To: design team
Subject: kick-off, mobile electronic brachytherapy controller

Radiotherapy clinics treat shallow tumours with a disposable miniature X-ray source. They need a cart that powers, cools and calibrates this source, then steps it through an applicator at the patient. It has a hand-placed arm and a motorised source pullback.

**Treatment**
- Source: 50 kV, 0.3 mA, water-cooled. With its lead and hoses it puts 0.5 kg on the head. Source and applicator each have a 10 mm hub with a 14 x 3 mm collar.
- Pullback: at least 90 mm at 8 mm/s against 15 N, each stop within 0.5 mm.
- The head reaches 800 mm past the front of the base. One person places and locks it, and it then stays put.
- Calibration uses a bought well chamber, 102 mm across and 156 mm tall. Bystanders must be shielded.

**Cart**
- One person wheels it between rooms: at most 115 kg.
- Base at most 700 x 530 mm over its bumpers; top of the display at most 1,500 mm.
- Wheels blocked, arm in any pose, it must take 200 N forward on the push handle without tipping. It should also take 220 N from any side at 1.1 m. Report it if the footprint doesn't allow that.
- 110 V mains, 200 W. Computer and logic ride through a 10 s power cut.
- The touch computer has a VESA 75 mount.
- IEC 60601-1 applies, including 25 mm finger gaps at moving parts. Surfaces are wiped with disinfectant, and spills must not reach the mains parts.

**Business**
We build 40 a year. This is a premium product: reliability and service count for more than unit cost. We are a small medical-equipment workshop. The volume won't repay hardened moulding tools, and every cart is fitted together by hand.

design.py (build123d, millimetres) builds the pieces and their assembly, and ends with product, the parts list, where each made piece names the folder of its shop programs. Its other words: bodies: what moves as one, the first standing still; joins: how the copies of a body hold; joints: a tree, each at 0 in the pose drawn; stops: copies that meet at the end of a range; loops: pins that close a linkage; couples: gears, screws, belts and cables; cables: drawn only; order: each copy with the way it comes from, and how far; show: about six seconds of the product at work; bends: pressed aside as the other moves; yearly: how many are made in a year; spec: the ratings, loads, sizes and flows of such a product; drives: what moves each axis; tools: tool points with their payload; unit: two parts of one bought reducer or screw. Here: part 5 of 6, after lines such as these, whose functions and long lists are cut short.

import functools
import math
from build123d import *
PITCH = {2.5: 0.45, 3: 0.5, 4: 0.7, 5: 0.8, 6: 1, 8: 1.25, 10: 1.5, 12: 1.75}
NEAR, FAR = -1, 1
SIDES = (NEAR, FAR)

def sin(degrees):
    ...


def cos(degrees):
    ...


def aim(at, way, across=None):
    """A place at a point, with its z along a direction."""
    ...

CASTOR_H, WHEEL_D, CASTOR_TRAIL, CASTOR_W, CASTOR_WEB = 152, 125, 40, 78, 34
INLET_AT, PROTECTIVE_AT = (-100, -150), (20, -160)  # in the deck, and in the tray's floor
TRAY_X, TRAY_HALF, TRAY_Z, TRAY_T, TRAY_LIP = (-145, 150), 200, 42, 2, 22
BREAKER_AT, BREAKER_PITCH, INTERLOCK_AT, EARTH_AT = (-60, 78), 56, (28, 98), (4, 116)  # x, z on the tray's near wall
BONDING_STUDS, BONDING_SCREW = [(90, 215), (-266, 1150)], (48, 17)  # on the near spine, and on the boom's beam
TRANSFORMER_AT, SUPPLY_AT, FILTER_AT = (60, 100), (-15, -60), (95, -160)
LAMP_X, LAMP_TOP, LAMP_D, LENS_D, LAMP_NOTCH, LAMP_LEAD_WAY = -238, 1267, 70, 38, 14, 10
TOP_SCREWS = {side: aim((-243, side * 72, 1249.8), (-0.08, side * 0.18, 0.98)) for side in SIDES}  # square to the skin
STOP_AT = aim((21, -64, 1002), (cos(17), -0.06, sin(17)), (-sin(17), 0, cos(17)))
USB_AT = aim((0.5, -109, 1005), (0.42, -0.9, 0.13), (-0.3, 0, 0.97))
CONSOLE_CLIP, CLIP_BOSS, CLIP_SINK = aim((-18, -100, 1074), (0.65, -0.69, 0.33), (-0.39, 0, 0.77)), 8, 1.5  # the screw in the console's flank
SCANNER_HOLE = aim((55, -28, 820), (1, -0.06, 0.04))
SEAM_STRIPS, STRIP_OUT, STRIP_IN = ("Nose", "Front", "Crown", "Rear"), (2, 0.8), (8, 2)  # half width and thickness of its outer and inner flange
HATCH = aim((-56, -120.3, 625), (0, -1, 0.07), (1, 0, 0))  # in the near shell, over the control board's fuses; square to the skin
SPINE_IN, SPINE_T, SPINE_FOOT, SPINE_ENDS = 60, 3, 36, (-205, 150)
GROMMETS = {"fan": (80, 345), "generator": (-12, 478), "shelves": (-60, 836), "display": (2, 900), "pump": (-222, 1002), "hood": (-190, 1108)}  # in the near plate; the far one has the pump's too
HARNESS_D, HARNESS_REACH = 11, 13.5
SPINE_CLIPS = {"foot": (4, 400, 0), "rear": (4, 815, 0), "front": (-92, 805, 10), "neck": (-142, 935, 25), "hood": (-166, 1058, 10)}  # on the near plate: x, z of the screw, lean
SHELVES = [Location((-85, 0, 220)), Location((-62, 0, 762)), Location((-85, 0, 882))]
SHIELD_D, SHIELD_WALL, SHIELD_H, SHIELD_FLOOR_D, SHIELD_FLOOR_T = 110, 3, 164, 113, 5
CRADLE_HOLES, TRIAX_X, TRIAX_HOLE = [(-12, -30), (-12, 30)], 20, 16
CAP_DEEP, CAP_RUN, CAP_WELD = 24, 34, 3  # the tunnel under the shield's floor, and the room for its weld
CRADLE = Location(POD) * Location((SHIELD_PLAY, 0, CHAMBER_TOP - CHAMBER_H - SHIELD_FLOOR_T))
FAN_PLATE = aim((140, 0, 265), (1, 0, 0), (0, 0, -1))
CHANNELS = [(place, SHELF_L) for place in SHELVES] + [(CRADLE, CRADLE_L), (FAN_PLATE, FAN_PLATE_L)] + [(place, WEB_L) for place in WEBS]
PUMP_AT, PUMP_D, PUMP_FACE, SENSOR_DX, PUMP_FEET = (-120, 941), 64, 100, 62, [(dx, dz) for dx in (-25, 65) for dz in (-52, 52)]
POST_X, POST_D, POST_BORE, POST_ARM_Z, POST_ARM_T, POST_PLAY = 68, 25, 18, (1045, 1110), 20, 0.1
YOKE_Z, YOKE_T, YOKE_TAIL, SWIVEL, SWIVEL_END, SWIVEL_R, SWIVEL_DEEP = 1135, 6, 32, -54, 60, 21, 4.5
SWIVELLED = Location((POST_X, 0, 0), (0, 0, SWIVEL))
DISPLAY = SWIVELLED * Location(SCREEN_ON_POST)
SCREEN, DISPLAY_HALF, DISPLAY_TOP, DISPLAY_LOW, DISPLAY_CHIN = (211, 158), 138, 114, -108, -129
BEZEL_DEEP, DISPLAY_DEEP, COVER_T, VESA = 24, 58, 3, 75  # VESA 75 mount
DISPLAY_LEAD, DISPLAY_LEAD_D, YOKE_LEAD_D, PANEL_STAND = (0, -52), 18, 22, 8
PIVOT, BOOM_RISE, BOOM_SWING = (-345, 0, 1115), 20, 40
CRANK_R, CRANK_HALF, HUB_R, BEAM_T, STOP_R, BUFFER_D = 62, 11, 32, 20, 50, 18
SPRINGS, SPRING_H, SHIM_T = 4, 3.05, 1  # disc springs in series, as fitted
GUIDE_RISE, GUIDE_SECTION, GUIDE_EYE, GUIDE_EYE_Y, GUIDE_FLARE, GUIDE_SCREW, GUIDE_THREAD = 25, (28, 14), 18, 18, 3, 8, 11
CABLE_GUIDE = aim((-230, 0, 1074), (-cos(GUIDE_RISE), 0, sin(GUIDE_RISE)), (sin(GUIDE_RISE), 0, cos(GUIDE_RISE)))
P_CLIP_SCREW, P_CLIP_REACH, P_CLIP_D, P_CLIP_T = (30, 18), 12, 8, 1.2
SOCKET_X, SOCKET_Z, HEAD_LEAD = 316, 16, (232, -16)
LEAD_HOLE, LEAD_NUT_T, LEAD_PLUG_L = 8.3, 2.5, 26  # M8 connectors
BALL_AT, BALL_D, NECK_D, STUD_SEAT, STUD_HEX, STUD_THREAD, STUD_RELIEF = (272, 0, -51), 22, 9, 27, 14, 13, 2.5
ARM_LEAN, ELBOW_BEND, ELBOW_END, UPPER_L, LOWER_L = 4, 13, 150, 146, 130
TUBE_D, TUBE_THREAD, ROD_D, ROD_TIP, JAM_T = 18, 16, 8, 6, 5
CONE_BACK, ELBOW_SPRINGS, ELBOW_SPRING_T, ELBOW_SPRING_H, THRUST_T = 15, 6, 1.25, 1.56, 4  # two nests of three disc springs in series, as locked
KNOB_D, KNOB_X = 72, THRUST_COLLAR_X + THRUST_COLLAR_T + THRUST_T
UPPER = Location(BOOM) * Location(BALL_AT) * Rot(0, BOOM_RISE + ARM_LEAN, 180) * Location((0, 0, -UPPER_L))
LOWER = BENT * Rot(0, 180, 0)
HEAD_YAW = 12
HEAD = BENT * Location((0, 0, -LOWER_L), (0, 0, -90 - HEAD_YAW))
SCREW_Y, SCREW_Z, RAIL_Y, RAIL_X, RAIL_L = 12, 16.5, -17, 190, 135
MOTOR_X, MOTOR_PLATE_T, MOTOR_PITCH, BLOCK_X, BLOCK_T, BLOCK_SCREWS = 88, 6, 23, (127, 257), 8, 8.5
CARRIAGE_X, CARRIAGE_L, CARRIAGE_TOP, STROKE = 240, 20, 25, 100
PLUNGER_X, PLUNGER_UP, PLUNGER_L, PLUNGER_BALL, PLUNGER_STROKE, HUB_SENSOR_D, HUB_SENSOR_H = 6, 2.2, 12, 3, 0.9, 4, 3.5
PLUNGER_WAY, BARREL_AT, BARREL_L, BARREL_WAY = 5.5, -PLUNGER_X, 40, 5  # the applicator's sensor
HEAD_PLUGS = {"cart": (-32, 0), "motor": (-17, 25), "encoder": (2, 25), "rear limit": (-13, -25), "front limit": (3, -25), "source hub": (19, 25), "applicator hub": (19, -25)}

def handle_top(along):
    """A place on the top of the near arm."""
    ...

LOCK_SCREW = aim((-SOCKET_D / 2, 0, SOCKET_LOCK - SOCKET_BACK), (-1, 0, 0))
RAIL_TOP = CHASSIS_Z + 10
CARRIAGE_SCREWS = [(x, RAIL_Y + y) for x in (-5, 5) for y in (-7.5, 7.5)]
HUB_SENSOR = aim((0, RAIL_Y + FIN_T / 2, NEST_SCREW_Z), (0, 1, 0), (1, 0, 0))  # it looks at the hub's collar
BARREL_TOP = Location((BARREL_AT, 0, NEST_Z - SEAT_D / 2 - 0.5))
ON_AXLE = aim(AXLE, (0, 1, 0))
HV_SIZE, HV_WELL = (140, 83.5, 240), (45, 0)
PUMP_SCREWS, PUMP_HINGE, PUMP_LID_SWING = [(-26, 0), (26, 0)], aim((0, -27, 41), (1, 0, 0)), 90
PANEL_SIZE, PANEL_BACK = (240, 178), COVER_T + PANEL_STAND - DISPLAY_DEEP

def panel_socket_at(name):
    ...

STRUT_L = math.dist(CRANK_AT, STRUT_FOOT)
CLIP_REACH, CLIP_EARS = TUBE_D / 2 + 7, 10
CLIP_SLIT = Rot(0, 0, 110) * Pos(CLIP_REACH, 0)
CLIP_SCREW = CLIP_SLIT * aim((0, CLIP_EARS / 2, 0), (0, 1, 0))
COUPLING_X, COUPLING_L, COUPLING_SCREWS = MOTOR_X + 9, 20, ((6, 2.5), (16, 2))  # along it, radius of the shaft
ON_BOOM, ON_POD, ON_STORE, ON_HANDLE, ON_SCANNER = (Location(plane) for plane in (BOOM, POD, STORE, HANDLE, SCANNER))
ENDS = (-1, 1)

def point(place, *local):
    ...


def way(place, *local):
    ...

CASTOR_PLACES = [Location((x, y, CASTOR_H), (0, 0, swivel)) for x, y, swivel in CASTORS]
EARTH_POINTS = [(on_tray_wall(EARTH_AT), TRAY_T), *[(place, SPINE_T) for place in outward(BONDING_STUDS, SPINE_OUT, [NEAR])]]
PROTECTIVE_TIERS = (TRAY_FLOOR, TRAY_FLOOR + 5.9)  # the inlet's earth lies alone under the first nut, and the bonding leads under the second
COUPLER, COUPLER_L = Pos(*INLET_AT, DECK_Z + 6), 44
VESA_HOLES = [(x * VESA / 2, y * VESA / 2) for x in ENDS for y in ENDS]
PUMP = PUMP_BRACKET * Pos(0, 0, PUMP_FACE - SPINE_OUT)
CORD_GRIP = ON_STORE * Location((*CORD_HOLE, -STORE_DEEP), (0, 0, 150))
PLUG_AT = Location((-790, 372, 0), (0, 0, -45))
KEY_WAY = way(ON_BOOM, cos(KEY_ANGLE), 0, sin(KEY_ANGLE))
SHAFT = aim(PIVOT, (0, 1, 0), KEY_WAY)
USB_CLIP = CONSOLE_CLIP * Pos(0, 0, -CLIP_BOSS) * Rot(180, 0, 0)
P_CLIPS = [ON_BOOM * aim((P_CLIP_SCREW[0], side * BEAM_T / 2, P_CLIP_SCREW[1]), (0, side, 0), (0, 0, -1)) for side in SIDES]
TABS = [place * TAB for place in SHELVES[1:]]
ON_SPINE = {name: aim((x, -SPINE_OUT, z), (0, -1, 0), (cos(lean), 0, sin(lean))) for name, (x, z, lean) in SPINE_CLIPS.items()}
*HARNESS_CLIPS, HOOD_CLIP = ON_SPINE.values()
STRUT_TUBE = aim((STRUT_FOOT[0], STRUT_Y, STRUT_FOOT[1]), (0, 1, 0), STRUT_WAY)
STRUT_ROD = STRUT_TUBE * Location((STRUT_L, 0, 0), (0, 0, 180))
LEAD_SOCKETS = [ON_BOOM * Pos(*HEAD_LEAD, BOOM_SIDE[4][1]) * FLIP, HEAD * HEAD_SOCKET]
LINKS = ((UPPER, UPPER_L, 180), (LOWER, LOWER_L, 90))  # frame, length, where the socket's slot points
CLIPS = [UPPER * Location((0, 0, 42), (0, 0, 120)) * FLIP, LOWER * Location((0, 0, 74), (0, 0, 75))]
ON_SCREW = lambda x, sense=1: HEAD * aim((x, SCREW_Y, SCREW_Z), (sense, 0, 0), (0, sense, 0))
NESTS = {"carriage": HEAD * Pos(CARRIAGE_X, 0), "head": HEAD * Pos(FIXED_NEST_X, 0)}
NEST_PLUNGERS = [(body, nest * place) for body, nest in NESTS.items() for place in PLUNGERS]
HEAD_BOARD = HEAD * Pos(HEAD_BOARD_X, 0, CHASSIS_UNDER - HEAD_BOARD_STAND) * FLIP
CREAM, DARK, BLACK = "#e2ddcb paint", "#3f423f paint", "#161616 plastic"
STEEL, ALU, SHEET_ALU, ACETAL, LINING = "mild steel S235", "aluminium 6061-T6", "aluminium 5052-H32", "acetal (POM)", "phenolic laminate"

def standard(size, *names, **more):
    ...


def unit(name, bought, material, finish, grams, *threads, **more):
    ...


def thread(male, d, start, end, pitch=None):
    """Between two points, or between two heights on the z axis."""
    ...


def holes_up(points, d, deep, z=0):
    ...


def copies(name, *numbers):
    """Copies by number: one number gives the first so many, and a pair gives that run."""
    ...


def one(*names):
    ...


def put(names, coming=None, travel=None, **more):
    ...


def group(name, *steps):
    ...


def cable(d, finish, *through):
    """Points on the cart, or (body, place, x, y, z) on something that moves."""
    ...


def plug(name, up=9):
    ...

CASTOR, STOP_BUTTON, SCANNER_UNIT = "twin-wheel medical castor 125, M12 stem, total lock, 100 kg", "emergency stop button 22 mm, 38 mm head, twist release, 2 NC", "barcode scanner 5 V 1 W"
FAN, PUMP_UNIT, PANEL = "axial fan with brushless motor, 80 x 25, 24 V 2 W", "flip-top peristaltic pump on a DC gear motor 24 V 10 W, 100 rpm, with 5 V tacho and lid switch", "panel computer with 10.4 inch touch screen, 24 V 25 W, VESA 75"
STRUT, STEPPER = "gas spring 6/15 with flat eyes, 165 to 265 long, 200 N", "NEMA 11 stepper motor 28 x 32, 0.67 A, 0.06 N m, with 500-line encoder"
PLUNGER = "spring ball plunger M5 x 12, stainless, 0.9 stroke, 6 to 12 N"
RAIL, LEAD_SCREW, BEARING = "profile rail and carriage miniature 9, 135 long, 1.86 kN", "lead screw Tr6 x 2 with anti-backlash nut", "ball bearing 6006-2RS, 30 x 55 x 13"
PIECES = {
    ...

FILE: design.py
    **unit("Head lead nut", "hex lock nut M8x1, 10 across flats, 2.5 high", "brass", "nickel", 0.8, thread(False, 8, 0, LEAD_NUT_T, 1)),
    **unit("Head lead plug", "M8 circular cable connector, 5 poles, 30 V 3 A, moulded on", "TPU", BLACK, 3, thread(False, 8, 0, 6, 1)), **unit("Hose clip", "self-adhesive hose clip for 6 mm tube", "PA6", BLACK, 3),
    **unit("Thumb screw", "knurled thumb screw M4 x 12", "stainless steel", "stainless steel", 7, thread(True, 4, -12, 0)),
    **unit("Stop button body", STOP_BUTTON, "PA6", "#b3202a plastic", 42, thread(True, 22, -14, 0, 1.5)), **unit("Stop button head", STOP_BUTTON, "PA6", "#b3202a plastic", 14),
    **unit("Stop button nut", "fixing ring M22x1.5", "PA6", "grey plastic", 4, thread(False, 22, 0, 6, 1.5)),
    **unit("USB socket", "USB A panel socket 5 V, M16x1, with a JST XH header behind", "PA6", BLACK, 10, thread(True, 16, -22, 0, 1)),
    **unit("Scanner", SCANNER_UNIT, "ABS", "#6d7170 plastic", 150), **unit("Scanner hood", SCANNER_UNIT, "ABS", "#e2ddcb plastic", 25),
    **unit("Scanner strap", "hook-and-loop strap 36 mm", "webbing", "black fabric", 18, flexible=True),
    **unit("Panel computer", PANEL, "steel", "#55585a paint", 2900, *holes_up(VESA_HOLES, 4, 11, PANEL_BACK)), **unit("Touch screen", PANEL, "glass", "#7f9fe8 plastic", 300),
    **unit("Status lights", "LED status bar, three lamps, 5 V 0.5 W", "PC", "#d8d4c6 plastic", 25),
    **unit("Swivel brake screw", "nylon-tipped grub screw M5 x 12", "steel", "blackened steel", 1.4, thread(True, 5, -12, 0)),
    **unit("Shoulder outer ring", BEARING, "bearing steel 100Cr6", "steel", 60), **unit("Shoulder inner ring", BEARING, "bearing steel 100Cr6", "steel", 60),
    **unit("Shoulder key", "parallel key DIN 6885 A 8 x 7 x 20", "steel C45", "steel", 8), **unit("P-clip", "nylon P-clip for an 8 mm bundle, 10 wide, M4", "PA6", BLACK, 0.8),
    **unit("Shoulder buffer", "rubber sleeve 11.6 x 18 x 20, 80 Shore A", "rubber", "black rubber", 3),
    **unit("Shoulder disc spring", "disc spring 63 x 31 x 1.8, free 4.15, 3500 N as fitted", "spring steel", "blackened steel", 33), **unit("Spring shim", "hardened shim ring 30 x 38 x 1", "spring steel", "steel", 3.3),
    **unit("Shoulder nut", "slotted lock nut KM5, M25x1.5, self-locking", "steel", "steel", 28, thread(False, 25, 0, 7, 1.5)),
    **unit("Gas spring tube", STRUT, STEEL, "black paint", 70), **unit("Gas spring rod", STRUT, "steel C45", "chrome", 36),
    **unit("Strut screw", "shoulder screw ISO 7379, 6 x 12, M5", "steel", "blackened steel", 7, thread(True, 5, -9, 0)), **unit("Strut spacer", "nylon spacer 6.2 x 10 x 3", "PA6", "white plastic", 0.2),
    **unit("High-voltage socket", "high-voltage receptacle 60 kV, PPSU in an earthed metal shell with flats, with two interlock contacts", "PPSU", "#2a2a2a plastic", 40, thread(True, 16, 3, 14, 1), thread(True, 20, -8, 3, 1)),
    **unit("Socket nut", "knurled ring nut M20x1", "brass", "nickel", 5, thread(False, 20, 0, 3, 1)), **unit("Hub plug", "domed rubber hole plug 20 mm", "rubber", "black rubber", 2),
    **unit("Socket cap", "protective cap M16x1 with lanyard", "PA6", "#2a2a2a plastic", 8, thread(False, 16, 0, 12, 1)),
    **unit("Jam nut", "hex lock nut M16x1, 19 across flats, 5 high", "stainless steel", "chrome", 5, thread(False, 16, 0, JAM_T, 1)),
    **unit("Elbow disc spring", "disc spring 20 x 10.2 x 1.25, free 1.75, 1330 N as fitted", "spring steel", "blackened steel", 2.3),
    **unit("Knob bearing", "needle thrust bearing 8 x 19 x 4, with both washers", "bearing steel 100Cr6", "steel", 6), **unit("Elbow pin", "hardened dowel pin 6 m6 x 16, steel, ISO 8734", "hardened steel, 60 HRC", "ground steel", 3.55),
    **unit("Knob", "lobed knob 72, M8 insert", "PA6-GF30", BLACK, 62, thread(False, 8, 0, 24)),
    **unit("Cable clip", "slit cable clip for 18 mm tube and 5 mm cable, with M3 insert", "PA6", "#6b6b68 plastic", 7, thread(False, 3, *[point(CLIP_SLIT, 0, -y, 0) for y in (0.5, CLIP_EARS / 2)])),
    **unit("Stepper motor", STEPPER, "steel", "black paint", 118, *holes_up([(x * MOTOR_PITCH / 2, y * MOTOR_PITCH / 2) for x in ENDS for y in ENDS], 2.5, -2.5)), **unit("Stepper rotor", STEPPER, "steel", "steel", 8),
    **unit("Coupling", "beam coupling 12 x 20, bores 5 and 4", "aluminium", "aluminium", 5, *[thread(False, 3, (0, 6, z), (0, r, z)) for z, r in COUPLING_SCREWS]),
    **unit("Lead screw", LEAD_SCREW, "stainless steel", "stainless steel", 28), **unit("Lead nut", LEAD_SCREW, ACETAL, BLACK, 2, thread(True, 10, 2 - CARRIAGE_L, 0, 1)),
    **unit("End buffer", "self-adhesive rubber washer 9 x 18 x 2", "rubber", "black rubber", 0.5),
    **unit("Wave spring", "crest-to-crest wave spring 10.3 x 12.7 x 0.25, 3 turns of 3.5 waves, for a 13 mm bearing, free 2.5, 40 N as fitted", "spring steel", "steel", 0.25),
    **unit("Rail", RAIL, "stainless steel", "steel", 51), **unit("Rail block", RAIL, "stainless steel", "steel", 16, *holes_up([(x, y - RAIL_Y) for x, y in CARRIAGE_SCREWS], 3, -3, 10)),
    **unit("Limit switch", "reflective optical limit switch 5 V, with locating peg", "PC", BLACK, 2), **unit("Hub sensor", "reflective optical sensor 5 V, 4 mm, on a flat flex lead", "PC", BLACK, 0.1),
    **unit("Applicator sensor", "reflective optical sensor 5 V, barrel 4 x 40, on a flat flex lead", "stainless steel", "stainless steel", 2),
    **unit("Light pipe", "press-fit light pipe 3 x 9, ribs 3.1", "PC", "clear", 0.08),
    **unit("Plunger body", PLUNGER, "stainless steel", "stainless steel", 1.4, thread(True, 5, -PLUNGER_L, 0)), **unit("Plunger ball", PLUNGER, "stainless steel", "stainless steel", 0.11),

    **standard("ISO4762 M2.5x8", "Motor screw"), **standard("ISO4762 M3x8", "Rail screw", "Carriage screw", "Limit screw", "Nest screw"), **standard("ISO7380 M3x10", "Block screw"), **standard("ISO7380 M3x12", "Foot screw"),
    **standard("ISO4762 M3x10", "Clip screw"), **standard("ISO4762 M4x12", "Cover screw"), **standard("ISO4762 M5x12", "Tray screw"), **standard("ISO4017 M5x16", "Infill screw"),
    **standard("ISO4762 M6x16", "Shell post screw", "Post arm screw"), **standard("ISO4762 M6x16", "Cup screw", finish="blackened steel"), **standard("ISO4762 M6x20", "Cheek bolt"),
    **standard("ISO7089 M6", "Cup washer", finish="blackened steel"),
    **standard("ISO4762 M6x14", "Swivel stop screw"),  # class 12.9
    **standard("ISO4762 M8x14", "Spine bolt"), **standard("ISO4762 M8x16", "Strut post screw"), **standard("ISO10642 M8x35", "Handle bolt", finish="blackened steel"),
    **standard("ISO7380 M3x6", "Board screw", "Head board screw"), **standard("ISO7380 M3x8", "Breaker screw"), **standard("ISO7380 M4x8", "Supply screw", "Bonding screw", "Tab screw"), **standard("ISO7380 M4x10", "Pump screw", "P-clip screw"),
    **standard("ISO7380 M4x6", "Harness screw"), **standard("ISO7380 M4x12", "Guide screw"), **standard("CLINCH M4", "Tab nut"),
    **standard("ISO7380 M4x16", "Flank screw"), **standard("ISO7380 M4x20", "Holder screw"), **standard("ISO7380 M4x25", "VESA screw"), **standard("ISO7380 M4x35", "Fan screw"), **standard("ISO7380 M5x8", "Bracket screw", "Shelf screw"),
    **standard("ISO7380 M5x6", "Shield screw"), **standard("ISO7380 M5x10", "Module screw"), **standard("ISO7380 M5x12", "Bumper screw"), **standard("ISO7380 M5x16", "Console screw"), **standard("ISO7380 M5x35", "Grip screw"),
    **standard("ISO7380 M8x20", "Transformer screw"), **standard("ISO10642 M4x16", "Lug screw"), **standard("ISO4017 M6x16", "Earth stud"),
    **standard("TAPPING 2.9x13", "Bezel screw"), **standard("TAPPING 2.9x16", "Head screw", "Nose screw"),
    **standard("TAPPING 3.5x13", "Bridge screw", "Pod screw", "Console side screw", "Display screw"), **standard("TAPPING 3.5x16", "Leg screw", "Hub screw"), **standard("WOOD 3.5x16", "Top screw", "Hatch screw"),
    **standard("ISO10511 M4", "Fan nut", "Flank nut"), **standard("ISO4032 M6", "Earth nut", "Protective earth nut"), **standard("CLINCH M5", "Clinch nut", "Bracket nut"), **standard("ISO4035 M16x1.5", "Bar nut"),
    **standard("ISO4026 M6x12", "Key screw"), **standard("ISO4026 M3x4", "Socket lock screw", "Coupling screw"), **standard("ISO2338 5x12", "Post arm dowel"), **standard("ISO2338 2x6", "Chassis dowel"),
    **standard("STUD M6x20", "Protective earth stud"), **standard("ISO4032 M10", "Counterweight nut"), **standard("BEARING 624", "Screw outer ring", "Screw inner ring"),
}

BODIES = {
    "cart": one("Base plate"),
    **{f"castor {k}": [f"Castor body-{k}", f"Castor pedal-{k}"] for k in range(1, 5)},
    **{f"wheel {k}": [f"Castor wheels-{k}", *copies("Castor tyre", 2 * k - 1, 2 * k)] for k in range(1, 5)},
    "fan rotor": one("Fan rotor"), "pump rotor": one("Pump rotor"), "pump lid": one("Pump lid"), "stop head": one("Stop button head"),
    "display": [*one("Display post", "Yoke", "Swivel stop screw", "Display back", "Display bezel", "Panel computer", "Touch screen", "Screen gasket", "Status lights"), *copies("Display screw", 4), *copies("VESA screw", 4)],
    "boom": [*one("Boom beam", "Shoulder shaft", "Shoulder key", "Key screw", "Pressure plate", "Hub spacer", "Shoulder nut", "Near boom cover", "Far boom cover", "Loop grip", "High-voltage socket", "Socket nut", "Socket cap",
                  "Head lead socket", "Head lead nut", "Head lead plug", "Bonding screw", "Ball stud"), *copies("Shoulder inner ring", 2), *copies("Shoulder disc spring", SPRINGS), *copies("Spring shim", 2),
             *copies("P-clip", 2), *copies("P-clip screw", 2), *copies("Cover screw", 4), *copies("Grip spacer", 4), *copies("Grip screw", 4), "Strut screw-2", *copies("Strut spacer", 3, 4)],
    "strut tube": one("Gas spring tube"), "strut rod": one("Gas spring rod"),
    "upper link": [*one("Upper hub", "Upper tube", "Upper rod", "Ball socket", "Ball cup", "Adjusting collar", "Elbow lining", "Elbow pin", "Elbow shaft", "Elbow cone", "Thrust collar", "Knob bearing", "Cable clip", "Clip screw"),
                   "Socket lock screw-1", *copies("Jam nut", 2), *copies("Elbow disc spring", ELBOW_SPRINGS)],
    "knob": one("Knob"),
    "lower link": [*one("Lower hub", "Lower tube", "Lower rod", "Hub plug"), "Ball socket-2", "Socket lock screw-2", "Ball cup-2", "Adjusting collar-2", "Cable clip-2", "Clip screw-2", *copies("Jam nut", 3, 4)],
    "head": [*one("Head lug", "Head chassis", "Motor plate", "Stepper motor", "Rail", "Head board", "Head top", "Head bottom", "Applicator nest", "Applicator sensor", "Bearing block", "Floating block", "Wave spring"),
             *[f"{name}-2" for name in ("Ball stud", "Head lead socket", "Head lead nut", "Head lead plug")], *copies("Plunger body", 3, 4), *copies("Chassis dowel", 10),
             *[copy for name in ("Lug screw", "Chassis grommet", "Screw outer ring", "End buffer", "Limit switch", "Limit screw", "Head screw", "Nose screw", "Foot screw", "Slot seal") for copy in copies(name, 2)],
             *[copy for name in ("Motor screw", "Rail screw", "Head standoff", "Head board screw") for copy in copies(name, 4)], *copies("Block screw", 6)],
    "spindle": [*one("Stepper rotor", "Coupling", "Lead screw"), *copies("Coupling screw", 2), *copies("Screw inner ring", 2)],
    "carriage": [*one("Carriage", "Rail block", "Lead nut", "Source nest", "Hub sensor", "Light pipe"), *copies("Carriage screw", 4), *copies("Nest screw", 2), *copies("Plunger body", 2)],
    **{f"plunger {k}": [f"Plunger ball-{k}"] for k in range(1, 5)},
}

CHANNEL_NAMES = [*copies("Shelf", 3), *one("Chamber cradle", "Fan plate"), *copies("Mast web", 2)]
# Castor stems, the counterweights' studs and nuts, strut screws, ball studs, the bag hook, the arm's tubes, collars, sockets and lock screws, and the screws of the pullback go in with threadlocker, which no join names
JOINS = [
    *[[f"Clinch nut-{2 * len(CHANNELS) * side + 2 * k + n}", name, "press"] for side in (0, 1) for k, name in enumerate(CHANNEL_NAMES) for n in (1, 2)],
    *[[f"{side} {end} block-1", f"{side} shell-1", "glue"] for side in ("Near", "Far") for end in ("front", "rear")],
    *[[f"{a}-{k}", f"{b}-{k}", how] for k in (1, 2) for a, b, how in (("Shoulder outer ring", "Cheek", "press"), ("Shoulder buffer", "Stop pin", "press"))],
    ["Screw outer ring-2", "Bearing block-1", "press"], ["End buffer-1", "Floating block-1", "glue"], ["End buffer-2", "Bearing block-1", "glue"],
    *[[f"Tab nut-{k}", f"Shelf-{k + 1}", "press"] for k in (1, 2)],
    *[join for k, side in enumerate(("Near", "Far"), 1) for join in ([f"{side} slot liner-1", f"{side} shell-1", "glue"], [f"Slot wiper-{k}", f"{side} slot liner-1", "glue"])],
    *[[copy, "Lead screw-1", "press"] for copy in copies("Screw inner ring", 2)], *[[copy, "Far spine-1", "press"] for copy in copies("Bracket nut", 4)],
    *[[copy, f"Post arm-{k // 2 % 2 + 1}", "press"] for k, copy in enumerate(copies("Post arm dowel", 8))],
    *[[f"Hose clip-{k}", "Chamber pod-1", "glue"] for k in (1, 2)],
    *[[*one(a, b), how] for a, b, how in (("Radiation lamp", "Lamp bezel", "glue"), ("Insert flange", "Insert tube", "glue"), ("Insert cap", "Insert tube", "press"), ("Insert stem", "Insert tube", "glue"), ("Insert foot", "Insert stem", "glue"),
                                         ("Shield tube", "Shield floor", "weld"), ("Shield cap", "Shield floor", "weld"), ("Well chamber", "Shield floor", "rests"), ("Well chamber", "Shield tube", "rests"),
                                         ("Insert flange", "Well chamber", "rests"), ("Scanner", "Scanner holder", "rests"), ("Yoke", "Display post", "weld"),
                                         ("Status lights", "Display bezel", "glue"), ("Touch screen", "Panel computer", "glue"), ("Screen gasket", "Touch screen", "glue"), ("Elbow lining", "Upper hub", "glue"), ("Elbow pin", "Upper hub", "press"),
                                         ("Cable clip", "Upper tube", "clamp"), ("Hub plug", "Lower hub", "press"),
                                         ("Hatch frame", "Near shell", "glue"), ("Hatch gasket", "Fuse hatch", "glue"))],
    *[[copy, "Base plate-1", "glue"] for copy in copies("Deck rim", 2)], ["Protective earth stud-1", "Tray-1", "press"],
    *[[f"{name} seam strip-1", "Far shell-1", "glue"] for name in SEAM_STRIPS], *[[copy, f"Handle bar-{k % 2 + 1}", "press"] for k, copy in enumerate(copies("Bar bush", 4))],
    *[[copy, "Head top-1", "glue"] for copy in copies("Slot seal", 2)], *[[copy, "Head chassis-1", "press"] for copy in copies("Chassis dowel", 10)],
    ["Hub sensor-1", "Carriage-1", "glue"], ["Applicator sensor-1", "Head chassis-1", "glue"], [*one("Pump seal", "Pump"), "press"], [*one("Sensor seal", "Flow sensor"), "press"],
    ["Shoulder lining-1", "Cheek-2", "glue"], ["Cable clip-2", "Lower tube-1", "clamp"], ["Light pipe-1", "Source nest-1", "press"],
    ["Scanner strap-1", "Scanner holder-1", "tie"],  # it closes on its own hooks and loops
]


def joint(name, kind, on, moves, place, axis=(0, 0, 1), **more):
    return {"name": name, "type": kind, "on": on, "moves": moves, "at": list(place.position), "axis": way(place, *axis), **more}


# A ball stud leans 35 degrees all round and 90 in its socket's slot; as drawn, the upper one already leans 24 away from the slot.
# As drawn, the arm is locked: 3 N m at the knob loads the disc springs with 4 kN and brings the thrust collar to its stop; the adjusting collars are set so.
# The cones then put 3.2 kN on each rod, each ball holds 15 N m and the elbow 19 N m (friction: cones and rods 0.1, with MoS2 grease on phosphate; balls 0.15; lining 0.3).
# The shoulder's springs press with 3.5 kN, and its lining holds 30 N m; 0.4 mm of tolerance or wear changes that by a twentieth.
BALL_TILT = 35
JOINTS = [
    *[joint(f"castor {k} swivel", "hinge", "cart", f"castor {k}", place) for k, place in enumerate(CASTOR_PLACES, 1)],
    *[joint(f"wheel {k} roll", "hinge", f"castor {k}", f"wheel {k}", place * ON_AXLE) for k, place in enumerate(CASTOR_PLACES, 1)],
    joint("shoulder", "hinge", "cart", "boom", SHAFT, range=[-BOOM_SWING, BOOM_SWING], holds_by=one("Shoulder lining", "Pressure plate")),
    joint("strut swing", "hinge", "cart", "strut tube", STRUT_TUBE, range=[-10, 10]),
    joint("strut stroke", "slide", "strut tube", "strut rod", STRUT_ROD, (-1, 0, 0), range=[165 - STRUT_L, 265 - STRUT_L]),
    joint("upper ball", "ball", "boom", "upper link", UPPER * Pos(0, 0, UPPER_L), range={"tilt": [-26, 26], "lean": [-BOOM_RISE - ARM_LEAN - 90, BALL_TILT - BOOM_RISE - ARM_LEAN], "turn": [-180, 180]}, holds_by=one("Ball cup", "Ball stud")),
    joint("knob turn", "screw", "upper link", "knob", UPPER * Pos(KNOB_X, 0, 0), (1, 0, 0), pitch=PITCH[8], range=[0, 14 * 360], comes_out=True),
    joint("elbow", "hinge", "upper link", "lower link", UPPER, (1, 0, 0), range=[-ELBOW_END - ELBOW_BEND, ELBOW_END - ELBOW_BEND], after={"lower ball.turn": HEAD_YAW - 90}, holds_by=one("Elbow lining", "Lower hub")),
    joint("lower ball", "ball", "lower link", "head", HEAD, range={"tilt": [-BALL_TILT, BALL_TILT], "lean": [-90, BALL_TILT], "turn": [-180, 180]}, holds_by=["Ball cup-2", "Ball stud-2"]),
    joint("pullback", "slide", "head", "carriage", HEAD * Pos(CARRIAGE_X, RAIL_Y, RAIL_TOP), (-1, 0, 0), range=[0, STROKE]),
    *[joint(f"plunger {k}", "slide", body, f"plunger {k}", place, (0, 0, -1), range=[0, PLUNGER_STROKE], holds_by=[f"Plunger ball-{k}", f"Plunger body-{k}"]) for k, (body, place) in enumerate(NEST_PLUNGERS, 1)],
    joint("spindle turn", "hinge", "head", "spindle", ON_SCREW(MOTOR_X)),
    joint("display swivel", "hinge", "cart", "display", Pos(POST_X, 0, YOKE_Z), range=[-SWIVEL_END - SWIVEL, SWIVEL_END - SWIVEL], holds_by=one("Swivel brake screw", "Display post")),
    joint("stop button", "slide", "cart", "stop head", STOP_AT, (0, 0, -1), range=[0, 5], holds_by=one("Stop button head", "Stop button body")),
    joint("pump lid", "hinge", "cart", "pump lid", PUMP * PUMP_HINGE, range=[0, PUMP_LID_SWING], holds_by=one("Pump lid", "Pump")),
    joint("pump", "hinge", "cart", "pump rotor", PUMP), joint("fan", "hinge", "cart", "fan rotor", FAN_PLATE),
]

REAR, FAR_SIDE, ABOVE, FRONT, NEAR_SIDE, BELOW = (1, 0, 0), (0, 1, 0), (0, 0, 1), (-1, 0, 0), (0, -1, 0), (0, 0, -1)
OUT = {NEAR: NEAR_SIDE, FAR: FAR_SIDE}


def along(place, sense=1):
    return way(place, 0, 0, sense)


def half(name, count, side):
    """The near or the far half of so many copies."""
    return copies(name, 1, count // 2) if side == NEAR else copies(name, count // 2 + 1, count)


def both(name, count, travel=40, sense=1):
    return [put(half(name, count, side), OUT[side * sense], travel) for side in SIDES]


def channel_steps(k, *more):
    place, nuts = CHANNELS[k][0], [copies("Clinch nut", first + 2 * k, first + 2 * k + 1) for first in (1, 1 + 2 * len(CHANNELS))]
    return group(f"shelf {k + 1}", put(CHANNEL_NAMES[k]), *[put(pair, path=[[0, -side * 10, 0], way(place, 0, 0, -30)]) for pair, side in zip(nuts, SIDES)], *more)


def side_steps(side, name, k, *more):
    return group(f"{name.lower()} side", put(f"{name} spine-1"), put(f"Cheek-{k}", OUT[-side], 40), put(half("Cheek bolt", 8, side), OUT[side], 40),
                 put([f"Shoulder outer ring-{k}", f"Shoulder inner ring-{k}"], OUT[-side], 30), put(f"Shell post-{k}", OUT[side], 60), put(f"Shell post screw-{k}", OUT[-side], 40), *more)


def socket_steps(k, path):
    return put(f"Head lead socket-{k}", path=path), put(f"Head lead nut-{k}", along(LEAD_SOCKETS[k - 1]), 20)


def link_steps(k, name):
    frame = LINKS[k - 1][0]
    out, back = along(frame), along(frame, -1)
    return group(f"{name.lower()} link", put(f"{name} tube-1"), put(f"Cable clip-{k}", out, 110), put(f"Clip screw-{k}", along(CLIPS[k - 1] * CLIP_SCREW), 20),
                 put(f"Jam nut-{2 * k - 1}", back, 30), put(f"Jam nut-{2 * k}", out, 30), put(f"Adjusting collar-{k}", out, 30),
                 put(f"{name} hub-1", back, 40), put(f"{name} rod-1", out, 160), put(f"Ball cup-{k}", out, 20))


KNOB_SIDE, HEAD_UP, HEAD_DOWN, NOSE, TAIL = way(UPPER, 1, 0, 0), along(HEAD), along(HEAD, -1), way(HEAD, 1, 0, 0), way(HEAD, -1, 0, 0)


def nest_steps(k, name, *more):
    return group(name.lower(), put(f"{name}-1"), *[put([f"Plunger body-{n}", f"Plunger ball-{n}"], way(HEAD, 0, 1, 0), 50) for n in (2 * k - 1, 2 * k)], *more)


ORDER = [
    put("Base plate-1"),
    put([*[copy for name in ("stem", "body", "pedal", "wheels") for copy in copies(f"Castor {name}", 4)], *copies("Castor tyre", 8)], BELOW, 30),
    group("tray", put("Tray-1"), put("Protective earth stud-1", BELOW, 30), *[put(f"Protective earth {name}-{k}", ABOVE, 120) for k in (1, 2) for name in ("washer", "nut")],
          put("Mains breaker-1", path=[[0, 20, 0], [0, 0, 100]]), put(copies("Breaker screw", 2), NEAR_SIDE, 20),
          put("Interlock socket-1", NEAR_SIDE, 30), put("Panel nut-1", path=[[0, 20, 0], [0, 0, 80]]), put("Earth stud-1", path=[[0, 25, 0], [0, 0, 60]]), put("Earth washer-1", NEAR_SIDE, 30), put("Earth nut-1", NEAR_SIDE, 30),
          put("Interlock plug-1", NEAR_SIDE, 30),
          put(one("Isolation transformer", "Power supply", "Mains filter"), ABOVE, 120), put(["Transformer screw-1", *copies("Supply screw", 6)], BELOW, 30)),
    put("@tray", BELOW, 40), put(copies("Tray screw", 4), BELOW, 120), put("Deck rim-1", ABOVE, 30),

    side_steps(NEAR, "Near", 1, put(copies("Board standoff", 6), NEAR_SIDE, 50), put(copies("Spine grommet", len(GROMMETS)), NEAR_SIDE, 20),
               put(copies("Earth stud", 2, 3), FAR_SIDE, 50), *[put(copies(name, 2, 3), NEAR_SIDE, 150) for name in ("Earth washer", "Earth nut")]),
    put("@near side", ABOVE, 40), put(half("Spine bolt", 8, NEAR), path=[[0, 0, 20], [0, -200, 0]]),

    *[channel_steps(k, *[put(f"Tab nut-{k}", REAR, 20)] * bool(k), put(f"{module_name}-1", ABOVE, 30), put(copies("Module screw", 4 * k + 1, 4 * k + 4), BELOW, 40))
      for k, module_name in enumerate(("High-voltage module", "Electrometer", "Buffer module"))],
    channel_steps(3, group("shield", put("Shield floor-1"), put("Shield tube-1", along(CRADLE), 20), put("Shield cap-1", along(CRADLE, -1), 20)), put("@shield", along(CRADLE), 40), put(copies("Shield screw", 2), along(CRADLE, -1), 40)),
    channel_steps(4, put(one("Fan frame", "Fan rotor"), REAR, 30), put(copies("Fan screw", 4), REAR, 45), put(copies("Fan nut", 4), FRONT, 40)),
    channel_steps(5), channel_steps(6),
    put([f"@shelf {k + 1}" for k in range(len(CHANNELS))], FAR_SIDE, 320), put(half("Shelf screw", 4 * len(CHANNELS), NEAR), NEAR_SIDE, 200),
    put([*copies("Post arm", 2), *copies("Handle bar", 2), *copies("Stop pin", 2), "Cable guide-1"], FAR_SIDE, 360), put(half("Post arm dowel", 8, NEAR), NEAR_SIDE, 200),
    put([*half("Post arm screw", 8, NEAR), *half("Bar nut", 4, NEAR), *half("Guide screw", 4, NEAR)], NEAR_SIDE, 200), put(copies("Shoulder buffer", 2), FAR_SIDE, 260),

    group("boom", put("Boom beam-1"), put("Bonding screw-1", FAR_SIDE, 30), *both("P-clip", 2, sense=-1), *both("P-clip screw", 2, sense=-1), put("High-voltage socket-1", way(ON_BOOM, 1, 0, 0), 50), put("Near boom cover-1", NEAR_SIDE, 50),
          group("far cover", put("Far boom cover-1"), *socket_steps(1, path=[way(ON_BOOM, 0, 0, 14), [0, -40, 0]])), put("@far cover", FAR_SIDE, 50),
          *both("Cover screw", 4, sense=-1), *both("Grip spacer", 4, sense=-1), put("Loop grip-1", way(ON_BOOM, 1, 0, 0), 80), *both("Grip screw", 4, sense=-1),
          *[put(name, way(ON_BOOM, 1, 0, 0), 100) for name in one("Socket nut", "Socket cap")]),
    put("Shoulder shaft-1", FAR_SIDE, 320), put("Shoulder key-1", KEY_WAY, 260), put("@boom", FAR_SIDE, 290), put("Key screw-1", KEY_WAY, 260),
    *[put(name, FAR_SIDE, 240) for name in ("Hub spacer-1", "Spring shim-1", *copies("Shoulder disc spring", SPRINGS), "Spring shim-2")],
    put("Strut spacer-3", FAR_SIDE, 240), put(one("Gas spring tube", "Gas spring rod"), FAR_SIDE, 240), put("Strut spacer-4", FAR_SIDE, 240), put("Strut screw-2", FAR_SIDE, 240), put("Strut spacer-2", FAR_SIDE, 240),
    group("pump", put("Pump bracket-1"), put(one("Pump", "Pump rotor", "Pump lid"), FAR_SIDE, 70), put(copies("Pump screw", 2), NEAR_SIDE, 70), put("Flow sensor-1", FAR_SIDE, 50), put("Panel nut-2", NEAR_SIDE, 70)),
    side_steps(FAR, "Far", 2, put("Shoulder lining-1", FAR_SIDE, 30), put("Strut post-1", NEAR_SIDE, 30), put("Strut post screw-1", FAR_SIDE, 40), put(copies("Bracket nut", 4), NEAR_SIDE, 50),
               put(f"Spine grommet-{len(GROMMETS) + 1}", FAR_SIDE, 20), put("@pump", FAR_SIDE, 70), put(copies("Bracket screw", 4), FAR_SIDE, 80)),
    put("@far side", FAR_SIDE, 240), *[put(name, FAR_SIDE, 200) for name in one("Pressure plate", "Shoulder nut")],  # the nut loads the springs, and draws the far side home
    put(half("Spine bolt", 8, FAR), path=[[0, 0, 20], [0, 200, 0]]), put(half("Post arm dowel", 8, FAR), FAR_SIDE, 200),
    put([*half("Shelf screw", 4 * len(CHANNELS), FAR), *half("Post arm screw", 8, FAR), *half("Bar nut", 4, FAR), *half("Guide screw", 4, FAR)], FAR_SIDE, 200),
    put("Strut spacer-1", NEAR_SIDE, 260), put("Strut screw-1", NEAR_SIDE, 280),
    put("Control board-1", NEAR_SIDE, 180), put(copies("Board screw", 6), NEAR_SIDE, 180),
    put([*copies("Harness clip", len(HARNESS_CLIPS)), "P-clip-6"], NEAR_SIDE, 180), put(copies("Harness screw", len(SPINE_CLIPS)), NEAR_SIDE, 180),
    put(copies("P-clip", 4, 5), FRONT, 40), put(copies("Tab screw", 2), FRONT, 40),
    *[put(name, path=[[0, 0, 20], [0, -200, 0]]) for name in ("Deck rim-2", "Mains inlet-1", "Mains coupler-1")], *both("Bar bush", 4, 160), put(one("Pump seal", "Sensor seal"), FAR_SIDE, 160),

    put("Lamp bridge-1", ABOVE, 40), *both("Bridge screw", 4, 200), put("Lamp bezel-1", ABOVE, 30), put(copies("Bezel screw", 2), ABOVE, 30), put("Radiation lamp-1", ABOVE, 20),
    group("pod", put("Chamber pod-1"), put(copies("Hose clip", 2), FRONT, 120)), put("@pod", along(ON_POD), 200), *both("Pod screw", 2, 200),
    group("console", put("Console-1"), put(one("Stop button body", "Stop button head"), along(STOP_AT), 60), put("Stop button nut-1", along(STOP_AT, -1), 90),
          put("USB socket-1", along(USB_AT), 40), put("Panel nut-3", along(USB_AT, -1), 25),
          put("Flank screw-1", along(CONSOLE_CLIP), 25), put("P-clip-3", along(USB_CLIP), 15), put("Flank nut-1", along(USB_CLIP), 15)),
    put("@console", REAR, 300), put("Console screw-1", REAR, 240), *both("Console side screw", 2, 200),
    # The display's leads are drawn through post and back while the shells are off, and plugged in at board and headers. They are plugged into the computer before it is screwed on.
    group("display", put("Display post-1"), put("Yoke-1", ABOVE, 20), put("Display back-1", along(DISPLAY), 40), put("Swivel stop screw-1", ABOVE, 20)),
    put("Thrust washer-1", ABOVE, 140), put("@display", ABOVE, 240), put("Swivel brake screw-1", REAR, 40),
    put(one("Panel computer", "Touch screen"), along(DISPLAY), 60), put("Screen gasket-1", along(DISPLAY), 20), put(copies("VESA screw", 4), along(DISPLAY, -1), 30),
    group("bezel", put("Display bezel-1"), put("Status lights-1", along(DISPLAY), 30)), put("@bezel", along(DISPLAY), 40), put(copies("Display screw", 4), path=[way(DISPLAY, 0, 0, -55), way(DISPLAY, 0, 250, 0)]),
    put("Front infill-1", FRONT, 100), put("Rear infill-1", REAR, 160), put(copies("Infill screw", 2), path=[[0, 0, 20], [60, 0, 0], [0, 0, 1200]]),
    *[put(f"Infill screw-{k}", path=[[0, 0, 20], [0, side * 200, 0]]) for k, side in zip((3, 4), SIDES)],
    put(copies("Counterweight stud", 4), ABOVE, 20), put(copies("Counterweight", 2), ABOVE, 100), put(copies("Counterweight nut", 4), ABOVE, 20),
    group("near shell", put("Near shell-1"), put(one("Near front block", "Near rear block", "Near slot liner", "Hatch frame"), FAR_SIDE, 160), put("Slot wiper-1", FAR_SIDE, 60),
          put("Cord grip-1", along(ON_STORE), 60), put("Cord hub-1", along(ON_STORE), 60), put(copies("Hub screw", 3), along(ON_STORE, -1), 160),
          put("Cord grip nut-1", along(ON_STORE, -1), 160), put("Scanner socket-1", along(SCANNER_HOLE), 30), put("Panel nut-4", path=[way(SCANNER_HOLE, 0, 0, -15), [0, 100, 0]]),
          group("hatch", put("Fuse hatch-1"), put("Hatch gasket-1", along(HATCH, -1), 20)), put("@hatch", along(HATCH), 40), put(copies("Hatch screw", 3), along(HATCH), 40)),
    group("far shell", put("Far shell-1"), put([f"{name} seam strip-1" for name in SEAM_STRIPS], NEAR_SIDE, 30),
          put(one("Far front block", "Far rear block", "Far slot liner"), NEAR_SIDE, 160), put("Slot wiper-2", NEAR_SIDE, 60)),
    put("@near shell", NEAR_SIDE, 260), put("@far shell", FAR_SIDE, 260), *both("Screw cup", 2, 50), *both("Cup washer", 2, 60), *both("Cup screw", 2, 60), *[put(half("Top screw", 2, side), along(TOP_SCREWS[side]), 40) for side in SIDES],
    *[put(half("Leg screw", 4, side), OUT[-side], 30) for side in SIDES],
    put("Bag hook-1", FRONT, 100),
    put(one("Near front bumper", "Far front bumper"), FRONT, 140), put(one("Near rear bumper", "Far rear bumper"), REAR, 140), put(copies("Bumper screw", 8), BELOW, 16),
    put("Handle-1", way(ON_HANDLE, 1, 0, 0), 140), *both("Handle bolt", 4), put("Scanner holder-1", along(ON_HANDLE * handle_top(0)), 20), put(copies("Holder screw", 2), along(ON_HANDLE * handle_top(0)), 30),
    put(one("Scanner", "Scanner hood"), along(ON_SCANNER), 60), put("Scanner strap-1", in_place="tied"),
    group("insert", put("Insert tube-1"), put("Insert flange-1", along(ON_POD, -1), 20), put("Insert stem-1", along(ON_POD, -1), 20), put("Insert foot-1", along(ON_POD, -1), 50), put("Chamber lid-1", along(ON_POD), 120),
          put("Thumb screw-1", along(ON_POD), 120), put("Insert cap-1", along(ON_POD), 20)),
    put("Well chamber-1", along(ON_POD), 200), put("@insert", along(ON_POD), 150),

    link_steps(1, "Upper"), link_steps(2, "Lower"),
    group("arm", put("@upper link"), put("Elbow pin-1", way(UPPER, -1, 0, 0), 20), put("Elbow lining-1", way(UPPER, -1, 0, 0), 20), put("@lower link", way(UPPER, -1, 0, 0), 40),
          put("Elbow shaft-1", way(UPPER, -1, 0, 0), 100), put("Hub plug-1", way(UPPER, -1, 0, 0), 20),
          *[put(name, KNOB_SIDE, 50) for name in ("Elbow cone-1", *copies("Elbow disc spring", ELBOW_SPRINGS), "Thrust collar-1", "Knob bearing-1", "Knob-1")]),
    group("ball 1", put("Ball socket-1"), put("Ball stud-1", along(UPPER, -1), 70, turn={"at": point(ON_BOOM, *BALL_AT), "axis": [0, 1, 0], "angle": -BOOM_RISE - ARM_LEAN})),
    group("ball 2", put("Ball socket-2"), put("Ball stud-2", along(LOWER, -1), 70)),
    put("@ball 1", along(ON_BOOM, -1), 30), put("@arm", along(UPPER, -1), 40), put("Socket lock screw-1", along(UPPER * Rot(0, 0, LINKS[0][2]) * LOCK_SCREW), 20),
    *[group(f"block {k}", put(f"{name}-1"), *spring, put([f"Screw outer ring-{k}", f"Screw inner ring-{k}"], side, 15), put(f"End buffer-{k}", side, 15))
      for k, name, side, spring in ((1, "Floating block", NOSE, [put("Wave spring-1", NOSE, 15)]), (2, "Bearing block", TAIL, []))],
    group("spindle", put("Carriage-1"), put("Hub sensor-1", way(HEAD, 0, -1, 0), 15), put(one("Lead screw", "Lead nut"), NOSE, 160), put("@block 1", TAIL, 30), put("@block 2", NOSE, 20), put("Coupling-1", TAIL, 20), put("Coupling screw-2", HEAD_UP, 15)),
    group("motor", put("Motor plate-1"), put(one("Stepper motor", "Stepper rotor"), TAIL, 30), put(copies("Motor screw", 4), NOSE, 25)),
    group("head", put("Head chassis-1"), put(copies("Chassis dowel", 3, 10), HEAD_UP, 15), put(copies("Chassis grommet", 2), HEAD_UP, 15),
          put("Head lug-1", HEAD_DOWN, 20), put(copies("Lug screw", 2), HEAD_UP, 25), put(one("Rail", "Rail block"), HEAD_UP, 20), put(copies("Rail screw", 3), HEAD_UP, 20),
          put("Rail screw-4", HEAD_UP, 20, aside={"Rail block-1": way(HEAD, -12, 0, 0)}), put(copies("Limit switch", 2), HEAD_UP, 20), put(copies("Limit screw", 2), HEAD_UP, 30),
          put("@spindle", HEAD_UP, 30), put(copies("Block screw", 3, 6), HEAD_DOWN, 50), put(copies("Carriage screw", 4), HEAD_UP, 25), put("@motor", TAIL, 60),
          put(copies("Chassis dowel", 2), HEAD_DOWN, 50), put(copies("Block screw", 2), HEAD_DOWN, 50), put("Coupling screw-1", HEAD_UP, 20),
          put(copies("Head standoff", 4), HEAD_DOWN, 40), put("Head board-1", HEAD_DOWN, 40), put(copies("Head board screw", 4), HEAD_DOWN, 40),
          put("Applicator sensor-1", HEAD_UP, 20),  # every lead of the head is now plugged in, before a cover goes on
          group("head top", put("Head top-1"), put("Slot seal-1", HEAD_UP, 10), put("Slot seal-2", HEAD_UP, 10)), put("@head top", HEAD_UP, 50),
          nest_steps(2, "Applicator nest"), put("@applicator nest", HEAD_UP, 50), put(copies("Foot screw", 2), HEAD_DOWN, 50),
          group("head bottom", put("Head bottom-1"), *socket_steps(2, path=[way(LEAD_SOCKETS[1], 0, 0, -14), way(HEAD, 0, 0, 40)])), put("@head bottom", HEAD_DOWN, 60),
          put(copies("Head screw", 2), HEAD_DOWN, 60), put(copies("Nose screw", 2), HEAD_DOWN, 60),
          nest_steps(1, "Source nest", put("Light pipe-1", HEAD_DOWN, 15)), put("@source nest", HEAD_UP, 30), put(copies("Nest screw", 2), way(HEAD, 0, -1, 0), 60), put("@ball 2", HEAD_UP, 80)),
    put("@head", HEAD_DOWN, 40), put("Socket lock screw-2", along(LOWER * Rot(0, 0, LINKS[1][2]) * LOCK_SCREW), 20),
    *[put(f"Head lead plug-{k}", along(place), 10) for k, place in enumerate(LEAD_SOCKETS, 1)], put("Mains plug-1", ABOVE, 20),
]


def on(body, place, *points):
    return [(body, place, *p) for p in points]


def head_plug(name):
    return ("head", HEAD_BOARD, *HEAD_PLUGS[name], 9)


def up_the_post(x, y, name):
    """Through the display post to one of the computer's sockets."""
    return [*[(POST_X + x, y, z) for z in (POST_ARM_Z[0] - 6, POST_ARM_Z[0] + 12, YOKE_Z - 12, YOKE_Z + 6)], *on("display", SWIVELLED, (16, y, YOKE_Z + 28)),
            *on("display", DISPLAY, *[(y, DISPLAY_LEAD[1] + x, z - DISPLAY_DEEP) for z in (-YOKE_T - 3, COVER_T)]),
            *on("display", DISPLAY * panel_socket_at(name), (0, 0, 45), (0, 0, 0))]


def over_the_hub(side, up):
    """Through the guide's eye, round the hub and through the P-clip; side is the boom's, and up the lead's place in its bundle."""
    return [*on("cart", CABLE_GUIDE, (up, -side * GUIDE_EYE_Y, -10), (up, -side * GUIDE_EYE_Y, 10)), (-272, -side * 19, 1097 + up), (-318, -side * 19, 1131 + up),
            *on("boom", P_CLIPS[side > 0], *[(-P_CLIP_REACH - up, side * along, P_CLIP_D / 2 + P_CLIP_T) for along in (6, -6)])]


def clipped(place, sense=1, aside=0):
    """Through a P-clip on the cart."""
    return on("cart", place, *[(aside - P_CLIP_REACH, sense * along, P_CLIP_D / 2 + P_CLIP_T) for along in (-6, 6)])


def bundled(clip, d, angle):
    """Up through a harness clip, against its wall."""
    off = (HARNESS_D - d) / 2
    return on("cart", ON_SPINE[clip], *[(off * cos(angle) - HARNESS_REACH, along, HARNESS_D / 2 + P_CLIP_T + off * sin(angle)) for along in (-6, 6)])


def up_the_mast(d, angle):
    return [*bundled("front", d, angle), *bundled("neck", d, angle)]


def through(name, dx=0, dz=0, side=NEAR):
    """Through a grommet, toward the far side."""
    return [(GROMMETS[name][0] + dx, side * (SPINE_IN + SPINE_T / 2) + y, GROMMETS[name][1] + dz) for y in (-5, 5)]


def coil(start, end, radius, turns):
    place, long = aim(start, Vector(end) - Vector(start)), math.dist(start, end)
    return [tuple(point(place, radius * cos(90 * k), radius * sin(90 * k), long * k / (4 * turns))) for k in range(4 * turns + 1)]


WIRE, GREY_CORD, EARTH, FLEX = "black rubber", "#9a9a94 plastic", "#7fa32b plastic", "#b5622a plastic"
BOOM_EARTH = (BONDING_SCREW[0], -BEAM_T / 2 - 2.2, BONDING_SCREW[1])
INLET_EARTH, TRAY_EARTH = [(PROTECTIVE_AT[0] - 6, PROTECTIVE_AT[1], z + 1.6) for z in PROTECTIVE_TIERS]
# Rails: 110 V mains, 2 A: plug, cord grip, coupler and inlet on the deck, two-pole breaker, filter, isolation transformer, power supply.
#        Earth: from the inlet to the stud that is pressed into the tray's floor, out of reach; from there to the filter, the outside stud (for an equipotential lead only) and the spine,
#        on to the boom, and to the shell of the high-voltage socket. Ring terminals are left out
#        24 V, 8.3 A from the power supply to the control board, where each branch has its fuse:
#        Generator, 4.2 A, fuse 6.3 A: through relays K1 and K2 in series and a soft start, to the high-voltage module and the radiation lamp.
#        Each relay's coil lies in a loop of its own through the stop button, the door interlock and the high-voltage socket; once dropped, it stays off until a new start.
#        Drives, 1.2 A, fuse 2 A: through the stop button to the stepper (0.7 A) and the pump (0.45 A).
#        Held, 1.2 A, fuse 2 A: behind blocking diodes, with the buffer module (15 s): panel computer (1 A, fuse 1.5 A) and the logic of both boards (the head's fuse 0.3 A).
#        Auxiliary, 0.35 A, fuse 0.75 A: electrometer, fan, flow sensor, and the amplifier for the generator's analogue inputs, 0 to 10 V.
#        5 V, 0.5 A: from the regulator on each board. 50 kV, 0.3 mA: from the high-voltage module to the socket in the boom's tip.
# Stepper, 0.67 A a phase: A4988 on the head board, motor lead; its encoder, the two limit switches and the two hub sensors go to the head board's processor, which the head cable links to the control board.
# Pump, 0.45 A, and fan, 0.1 A: one MOSFET each on the control board, by their own leads. Flow sensor and the pump's tacho, with its own ground: inputs of the control board.
# Scanner, USB socket and status lights: 5 V from the panel computer.
CABLES = [
    cable(7, GREY_CORD, *on("cart", CORD_GRIP, (24, 0, 11)), *on("cart", ON_STORE, (12, 64, -17), (-18, 80, -5), (-55, 80, 9), (-94, 48, 20)), (-237, -215, 373), (-282, -172, 330), (-336, -72, 284), (-406, 50, 216),
          (-488, 170, 98), (-560, 232, 10), (-640, 335, 3.5), (-745, 335, 8), *on("cart", PLUG_AT, (0, 0, 15))),
    cable(7, GREY_CORD, *on("cart", CORD_GRIP, (0, 0, -12)), (-24, -100, 352), (-40, -98, 300), (-88, -130, 252), *on("cart", COUPLER, (0, 0, COUPLER_L))),
    cable(5, WIRE, (*INLET_AT, CASTOR_H), (-98, -146, 120), (-76, -140, 88), (-60, -160, 78)),
    cable(5, WIRE, (-36, -160, 72), (-22, -143, 68), (30, -152, 62), (62, -160, 60)),
    cable(5, WIRE, (128, -152, 60), (141, -132, 64), (130, -60, 84), *on("cart", Pos(*TRANSFORMER_AT), (56, -102, 86), (43, -73, 84))),
    cable(5, WIRE, *on("cart", Pos(*TRANSFORMER_AT), (-73, -43, 84), (-108, -62, 84)), (-108, 18, 84), (-136, -22, 68), (-122.5, -48, 60)),
    cable(3, EARTH, (*INLET_AT, CASTOR_H), (-84, -134, 122), (-24, -132, 84), (-12, -146, 58), (2, -158, 47), INLET_EARTH),
    cable(3, EARTH, (90, -160, 76), (66, -172, 92), (30, -178, 68), (10, -173, 55), TRAY_EARTH),
    cable(3, EARTH, (EARTH_AT[0], 6 - TRAY_HALF, EARTH_AT[1]), (2, -178, 104), (6, -170, 64), TRAY_EARTH),
    cable(3, EARTH, TRAY_EARTH, (6, -152, 66), (-4, -146, 110), (-10, -140, 158), (-8, -132, 190), (24, -104, 196), (70, -94, 204), *on("cart", EARTH_POINTS[1][0], (0, 0, 13))),
    cable(3, EARTH, *on("cart", EARTH_POINTS[2][0], (0, 0, -7)), (-270, -46, 1146), (-283, -30, 1140), (-296, -4, 1141), (-322, 13, 1140), *on("boom", ON_BOOM, (15, -15, 22), (33, -18, 19), BOOM_EARTH)),
    cable(3, EARTH, *on("boom", ON_BOOM, BOOM_EARTH, (80, -13, 24), (137, -13, 30), (200, -13, 22), (240, -13, 13), (SOCKET_X - 42, -6, SOCKET_Z - 5))),
    cable(6, WIRE, (70, -95, 74), (62, -112, 104), (38, -139, 158), (42, -128, 200), (2, -84, 320), *bundled("foot", 6, 180), (-32, -78, 450), (-80, -90, 490), (-102, -98, 520), plug("supply")),
    cable(4, WIRE, (INTERLOCK_AT[0], 14 - TRAY_HALF, INTERLOCK_AT[1]), (26, -160, 110), (12, -140, 158), (14, -106, 240), (8, -80, 330), *bundled("foot", 4, 0), (16, -84, 470), (26, -92, 600), (16, -96, 646), plug("interlock")),
    cable(6, WIRE, plug("high voltage"), (-47, -100, 522), (-34, -94, 490), *through("generator", -3, -3), (-8, -40, 474), (12, -27, 463), (10, -21, 438), (-15, -20, 430)),
    cable(5, WIRE, plug("control"), (-24, -97, 524), (-14, -90, 496), *through("generator", 3, 3), (-2, -34, 486), (15, -8, 474), (12, 8, 446), (-15, 10, 436)),
    cable(3, WIRE, plug("fan"), (-4, -93, 522), (44, -84, 440), (72, -80, 362), *through("fan"), (108, -36, 338), (148, -30, 330), (154, -30, 305)),
    cable(4, WIRE, plug("electrometer"), (-61, -94, 728), (-63, -86, 816), *through("shelves", -4, 1), (-64, -40, 839), (-64, -25, 834), (-64, -19, 822)),
    cable(4, WIRE, plug("buffer"), (-30, -90, 728), (-46, -84, 816), *through("shelves", 4, 1), (-30, -42, 842), (-5, -34, 866), (-6, -24, 892), (-27, -20, 898)),
    cable(4, WIRE, plug("pump"), (-84, -94, 730), (-98, -71, 778), *up_the_mast(4, 285), (-186, -76, 978), (-204, -84, 991), (-216, -78, 998), *through("pump", 3, -2), (-200, -30, 990), (-150, 8, 952), (PUMP_AT[0], PUMP_FACE - 62, PUMP_AT[1])),
    cable(3, WIRE, plug("flow"), (-128, -90, 694), (-114, -80, 750), *up_the_mast(3, 215), (-198, -74, 976), (-222, -78, 992), *through("pump", -4), (-230, -20, 990), (-230, 20, 990), *through("pump", side=FAR),
          (-200, 78, 984), (-150, 74, 967), (-88, 72, 964), (-62, 74, 946), *on("cart", PUMP, (SENSOR_DX, 0, -12))),
    cable(3, WIRE, plug("lamp"), (-117, -94, 714), (-110, -82, 756), *up_the_mast(3, 160), (-186, -74, 1010), (-196, -80, 1088), *through("hood", -4, 3), (-204, -34, 1128), (-226, -10, 1168), (LAMP_X, 0, 1205), (LAMP_X, 0, LAMP_TOP - 13)),
    cable(5, WIRE, plug("stop"), (-9, -92, 730), *bundled("rear", 5, 180), (-24, -80, 900), (-22, -88, 968), (-15, -72.5, 991)),
    # each of the display's leads has 100 mm to spare under the post, so that the computer comes out through the front with only the bezel off
    cable(6, WIRE, plug("display"), (-38, -98, 732), *bundled("rear", 6, 0), (-2, -84, 870), *through("display"), (8, -30, 894), (22, -2, 880), (28, 28, 896), (20, 32, 934), (14, 10, 966), (42, -6, 1000), *up_the_post(-3, -3, "supply")),
    cable(4, WIRE, *on("cart", USB_AT, (0, 0, -22)), (-17, -79, 1005), (-33, -82, 1020), (-42, -96, 1042), *clipped(USB_CLIP),
          (-14, -71, 1054), (-13, -69, 1034), (-14, -56, 1016), (-34, -28, 996), (-46, 8, 992), (-30, 30, 1006), (6, 18, 1020), (55, -2, 1018), *up_the_post(4, -2, "USB socket")),
    cable(4, WIRE, *on("cart", ON_SCANNER, (76.5, 0, 88.7)), (246, -104, 976), (272, -92, 935), (274, -90, 892), *coil((256, -90, 840), (206, -86, 760), 4.5, 18), (170, -74, 742), (126, -56, 755), (92, -36, 806),
          *on("cart", SCANNER_HOLE, (0, 0, 14), (0, 0, 0))),
    cable(4, WIRE, *on("cart", SCANNER_HOLE, (0, 0, -12)), (22, -24, 820), (12, 4, 808), (16, 38, 814), (22, 44, 846), (18, 16, 858), (32, -18, 858), (30, -38, 890), (16, -30, 936), (16, -6, 974), (46, 8, 1004), *up_the_post(0, 5, "scanner")),
    cable(3, WIRE, *on("display", DISPLAY, (0, DISPLAY_TOP - 12, -2), (0, 97, -9), (0, PANEL_SIZE[1] / 2, -12))),
    cable(3.5, "white plastic", *on("cart", CRADLE, (TRIAX_X, 0, SHIELD_FLOOR_T - 10), (TRIAX_X, 4.5, -15.5), (TRIAX_X, 16, -20), (TRIAX_X, CAP_RUN, -20)), (-72, 50, 506), (-42, 46, 494), (-4, 34, 494), (22, 30, 520), (-4, 28, 570), (-55, 28, 610), (-80, 28, 680), (-134, 28, 730),
          (-144, 28, 770), (-138, 28, 792), (-122, 28, 798)),
    # the high-voltage cable is clamped at the two upper shelves, and its loop above them has 50 mm to spare
    cable(8, "#8c1d18 plastic", *on("cart", SHELVES[0], (*HV_WELL, HV_SIZE[2] + 24)), (-44, -2, 560), (-76, -8, 650), (-130, -12, 702), *clipped(TABS[0], -1), *clipped(TABS[1], -1),
          (-158, -14, 916), (-128, -18, 962), (-130, -18, 1006), (-170, -18, 1043),
          *over_the_hub(FAR, 0), *on("boom", ON_BOOM, (80, 18, 35), (120, 19.5, 37), (200, 19.5, 26), (236, 16, SOCKET_Z), (258, 5, SOCKET_Z), (SOCKET_X - 42, 0, SOCKET_Z))),
    cable(3.5, WIRE, plug("socket"), (6, -96, 700), (-40, -104, 744), (-88, -82, 768), *up_the_mast(3.5, 0), *clipped(HOOD_CLIP, aside=2.2), (-182, -78, 1094), *through("hood", 4, 1),
          (-174, -30, 1106), (-156, -8, 1090), (-158, 13, 1062), (-178, 18, 1052), (-200, 18, 1060),
          *over_the_hub(NEAR, 2.2), *on("boom", ON_BOOM, (120, -19.5, 42), (200, -19, 33), (240, -16, 23), (262, -8, 21), (SOCKET_X - 42, -6, SOCKET_Z + 5))),
    cable(2, "#4a4a46 plastic", *on("boom", ON_BOOM, (332, 0, 3), (341, 0, -10), (333, 0, -27), (317, 0, -25), (308, 0, -7))),
    cable(4.5, WIRE, plug("head"), (-100, -94, 730), *up_the_mast(4.5, 85), *clipped(HOOD_CLIP, aside=-1.75), (-187, -79, 1088), *through("hood", -1, -3),
          (-176, -30, 1100), (-153, -9, 1084), (-154, 13, 1058), (-177, 18, 1047), (-202, 18, 1056),
          *over_the_hub(NEAR, -1.8), *on("boom", ON_BOOM, (120, -19.5, 36), (196, -19, 26), (226, -16.5, 4)), *on("boom", LEAD_SOCKETS[0], (0, 0, -COVER_T - 8))),
    # the head cable hangs in a bow of 160 mm at each ball, which is 25 mm more than the ball's whole range asks
    cable(5, "#55534c plastic", *on("boom", LEAD_SOCKETS[0], (0, 0, LEAD_NUT_T + LEAD_PLUG_L), (0, -5, LEAD_PLUG_L + 24)), *on("upper link", UPPER, (36, 52, 76), (12, 62, 80), (-6, 38, 80), (-8, 17, 66)),
          *on("upper link", CLIPS[0], (CLIP_REACH, 0, -10), (CLIP_REACH, 0, 10)), *on("upper link", UPPER, (-20, 20, 20), (-46, 18, 16)),
          *on("lower link", LOWER, (28, 10, 6), (25, 10, 36)), *on("lower link", CLIPS[1], (CLIP_REACH, 0, -10), (CLIP_REACH, 0, 10)), *on("lower link", LOWER, (5, 21, 96), (9, 44, 107), (22, 66, 124), (38, 56, 142)),
          *on("head", LEAD_SOCKETS[1], (0, 0, LEAD_PLUG_L + 30), (0, 0, LEAD_NUT_T + LEAD_PLUG_L))),
    cable(4.5, WIRE, *on("head", LEAD_SOCKETS[1], (0, 0, -COVER_T - 8)), *on("head", HEAD, (88, -18, -22), (110, -4, -25)), head_plug("cart")),
    # the hub sensors' flat flex leads; the source's is glued down the fin, and rolls in a loop beside the rail
    cable(1, FLEX, *on("carriage", NESTS["carriage"] * HUB_SENSOR, (0, 0, -HUB_SENSOR_H), (0, 3, -HUB_SENSOR_H - 0.4)), *on("carriage", NESTS["carriage"], (0, -18.8, 32), (0, -19, 27), (0, -25, 23), (3, -32, 22), (12, -33, 22)),
          *on("head", HEAD, (263, -33, 13), (256, -33, 6), (240, -33, 4.5), (215, -32, 4.5), (170, -32, 4.5), (120, -33, 4.5), (108, -25, 5), (108, -23, -10), (130, -14, -28), (166, -18, -27)), head_plug("source hub")),
    cable(1, FLEX, *on("head", NESTS["head"] * BARREL_TOP, (0, 0, -BARREL_L)), *on("head", HEAD, (294.5, 0, -2.7), (290, 0, -3), (280, -1, -3), (250, -4, -3), (230, -2, -3), (214, 2, -7), (198, 20, -20), (182, 27, -25)), head_plug("applicator hub")),
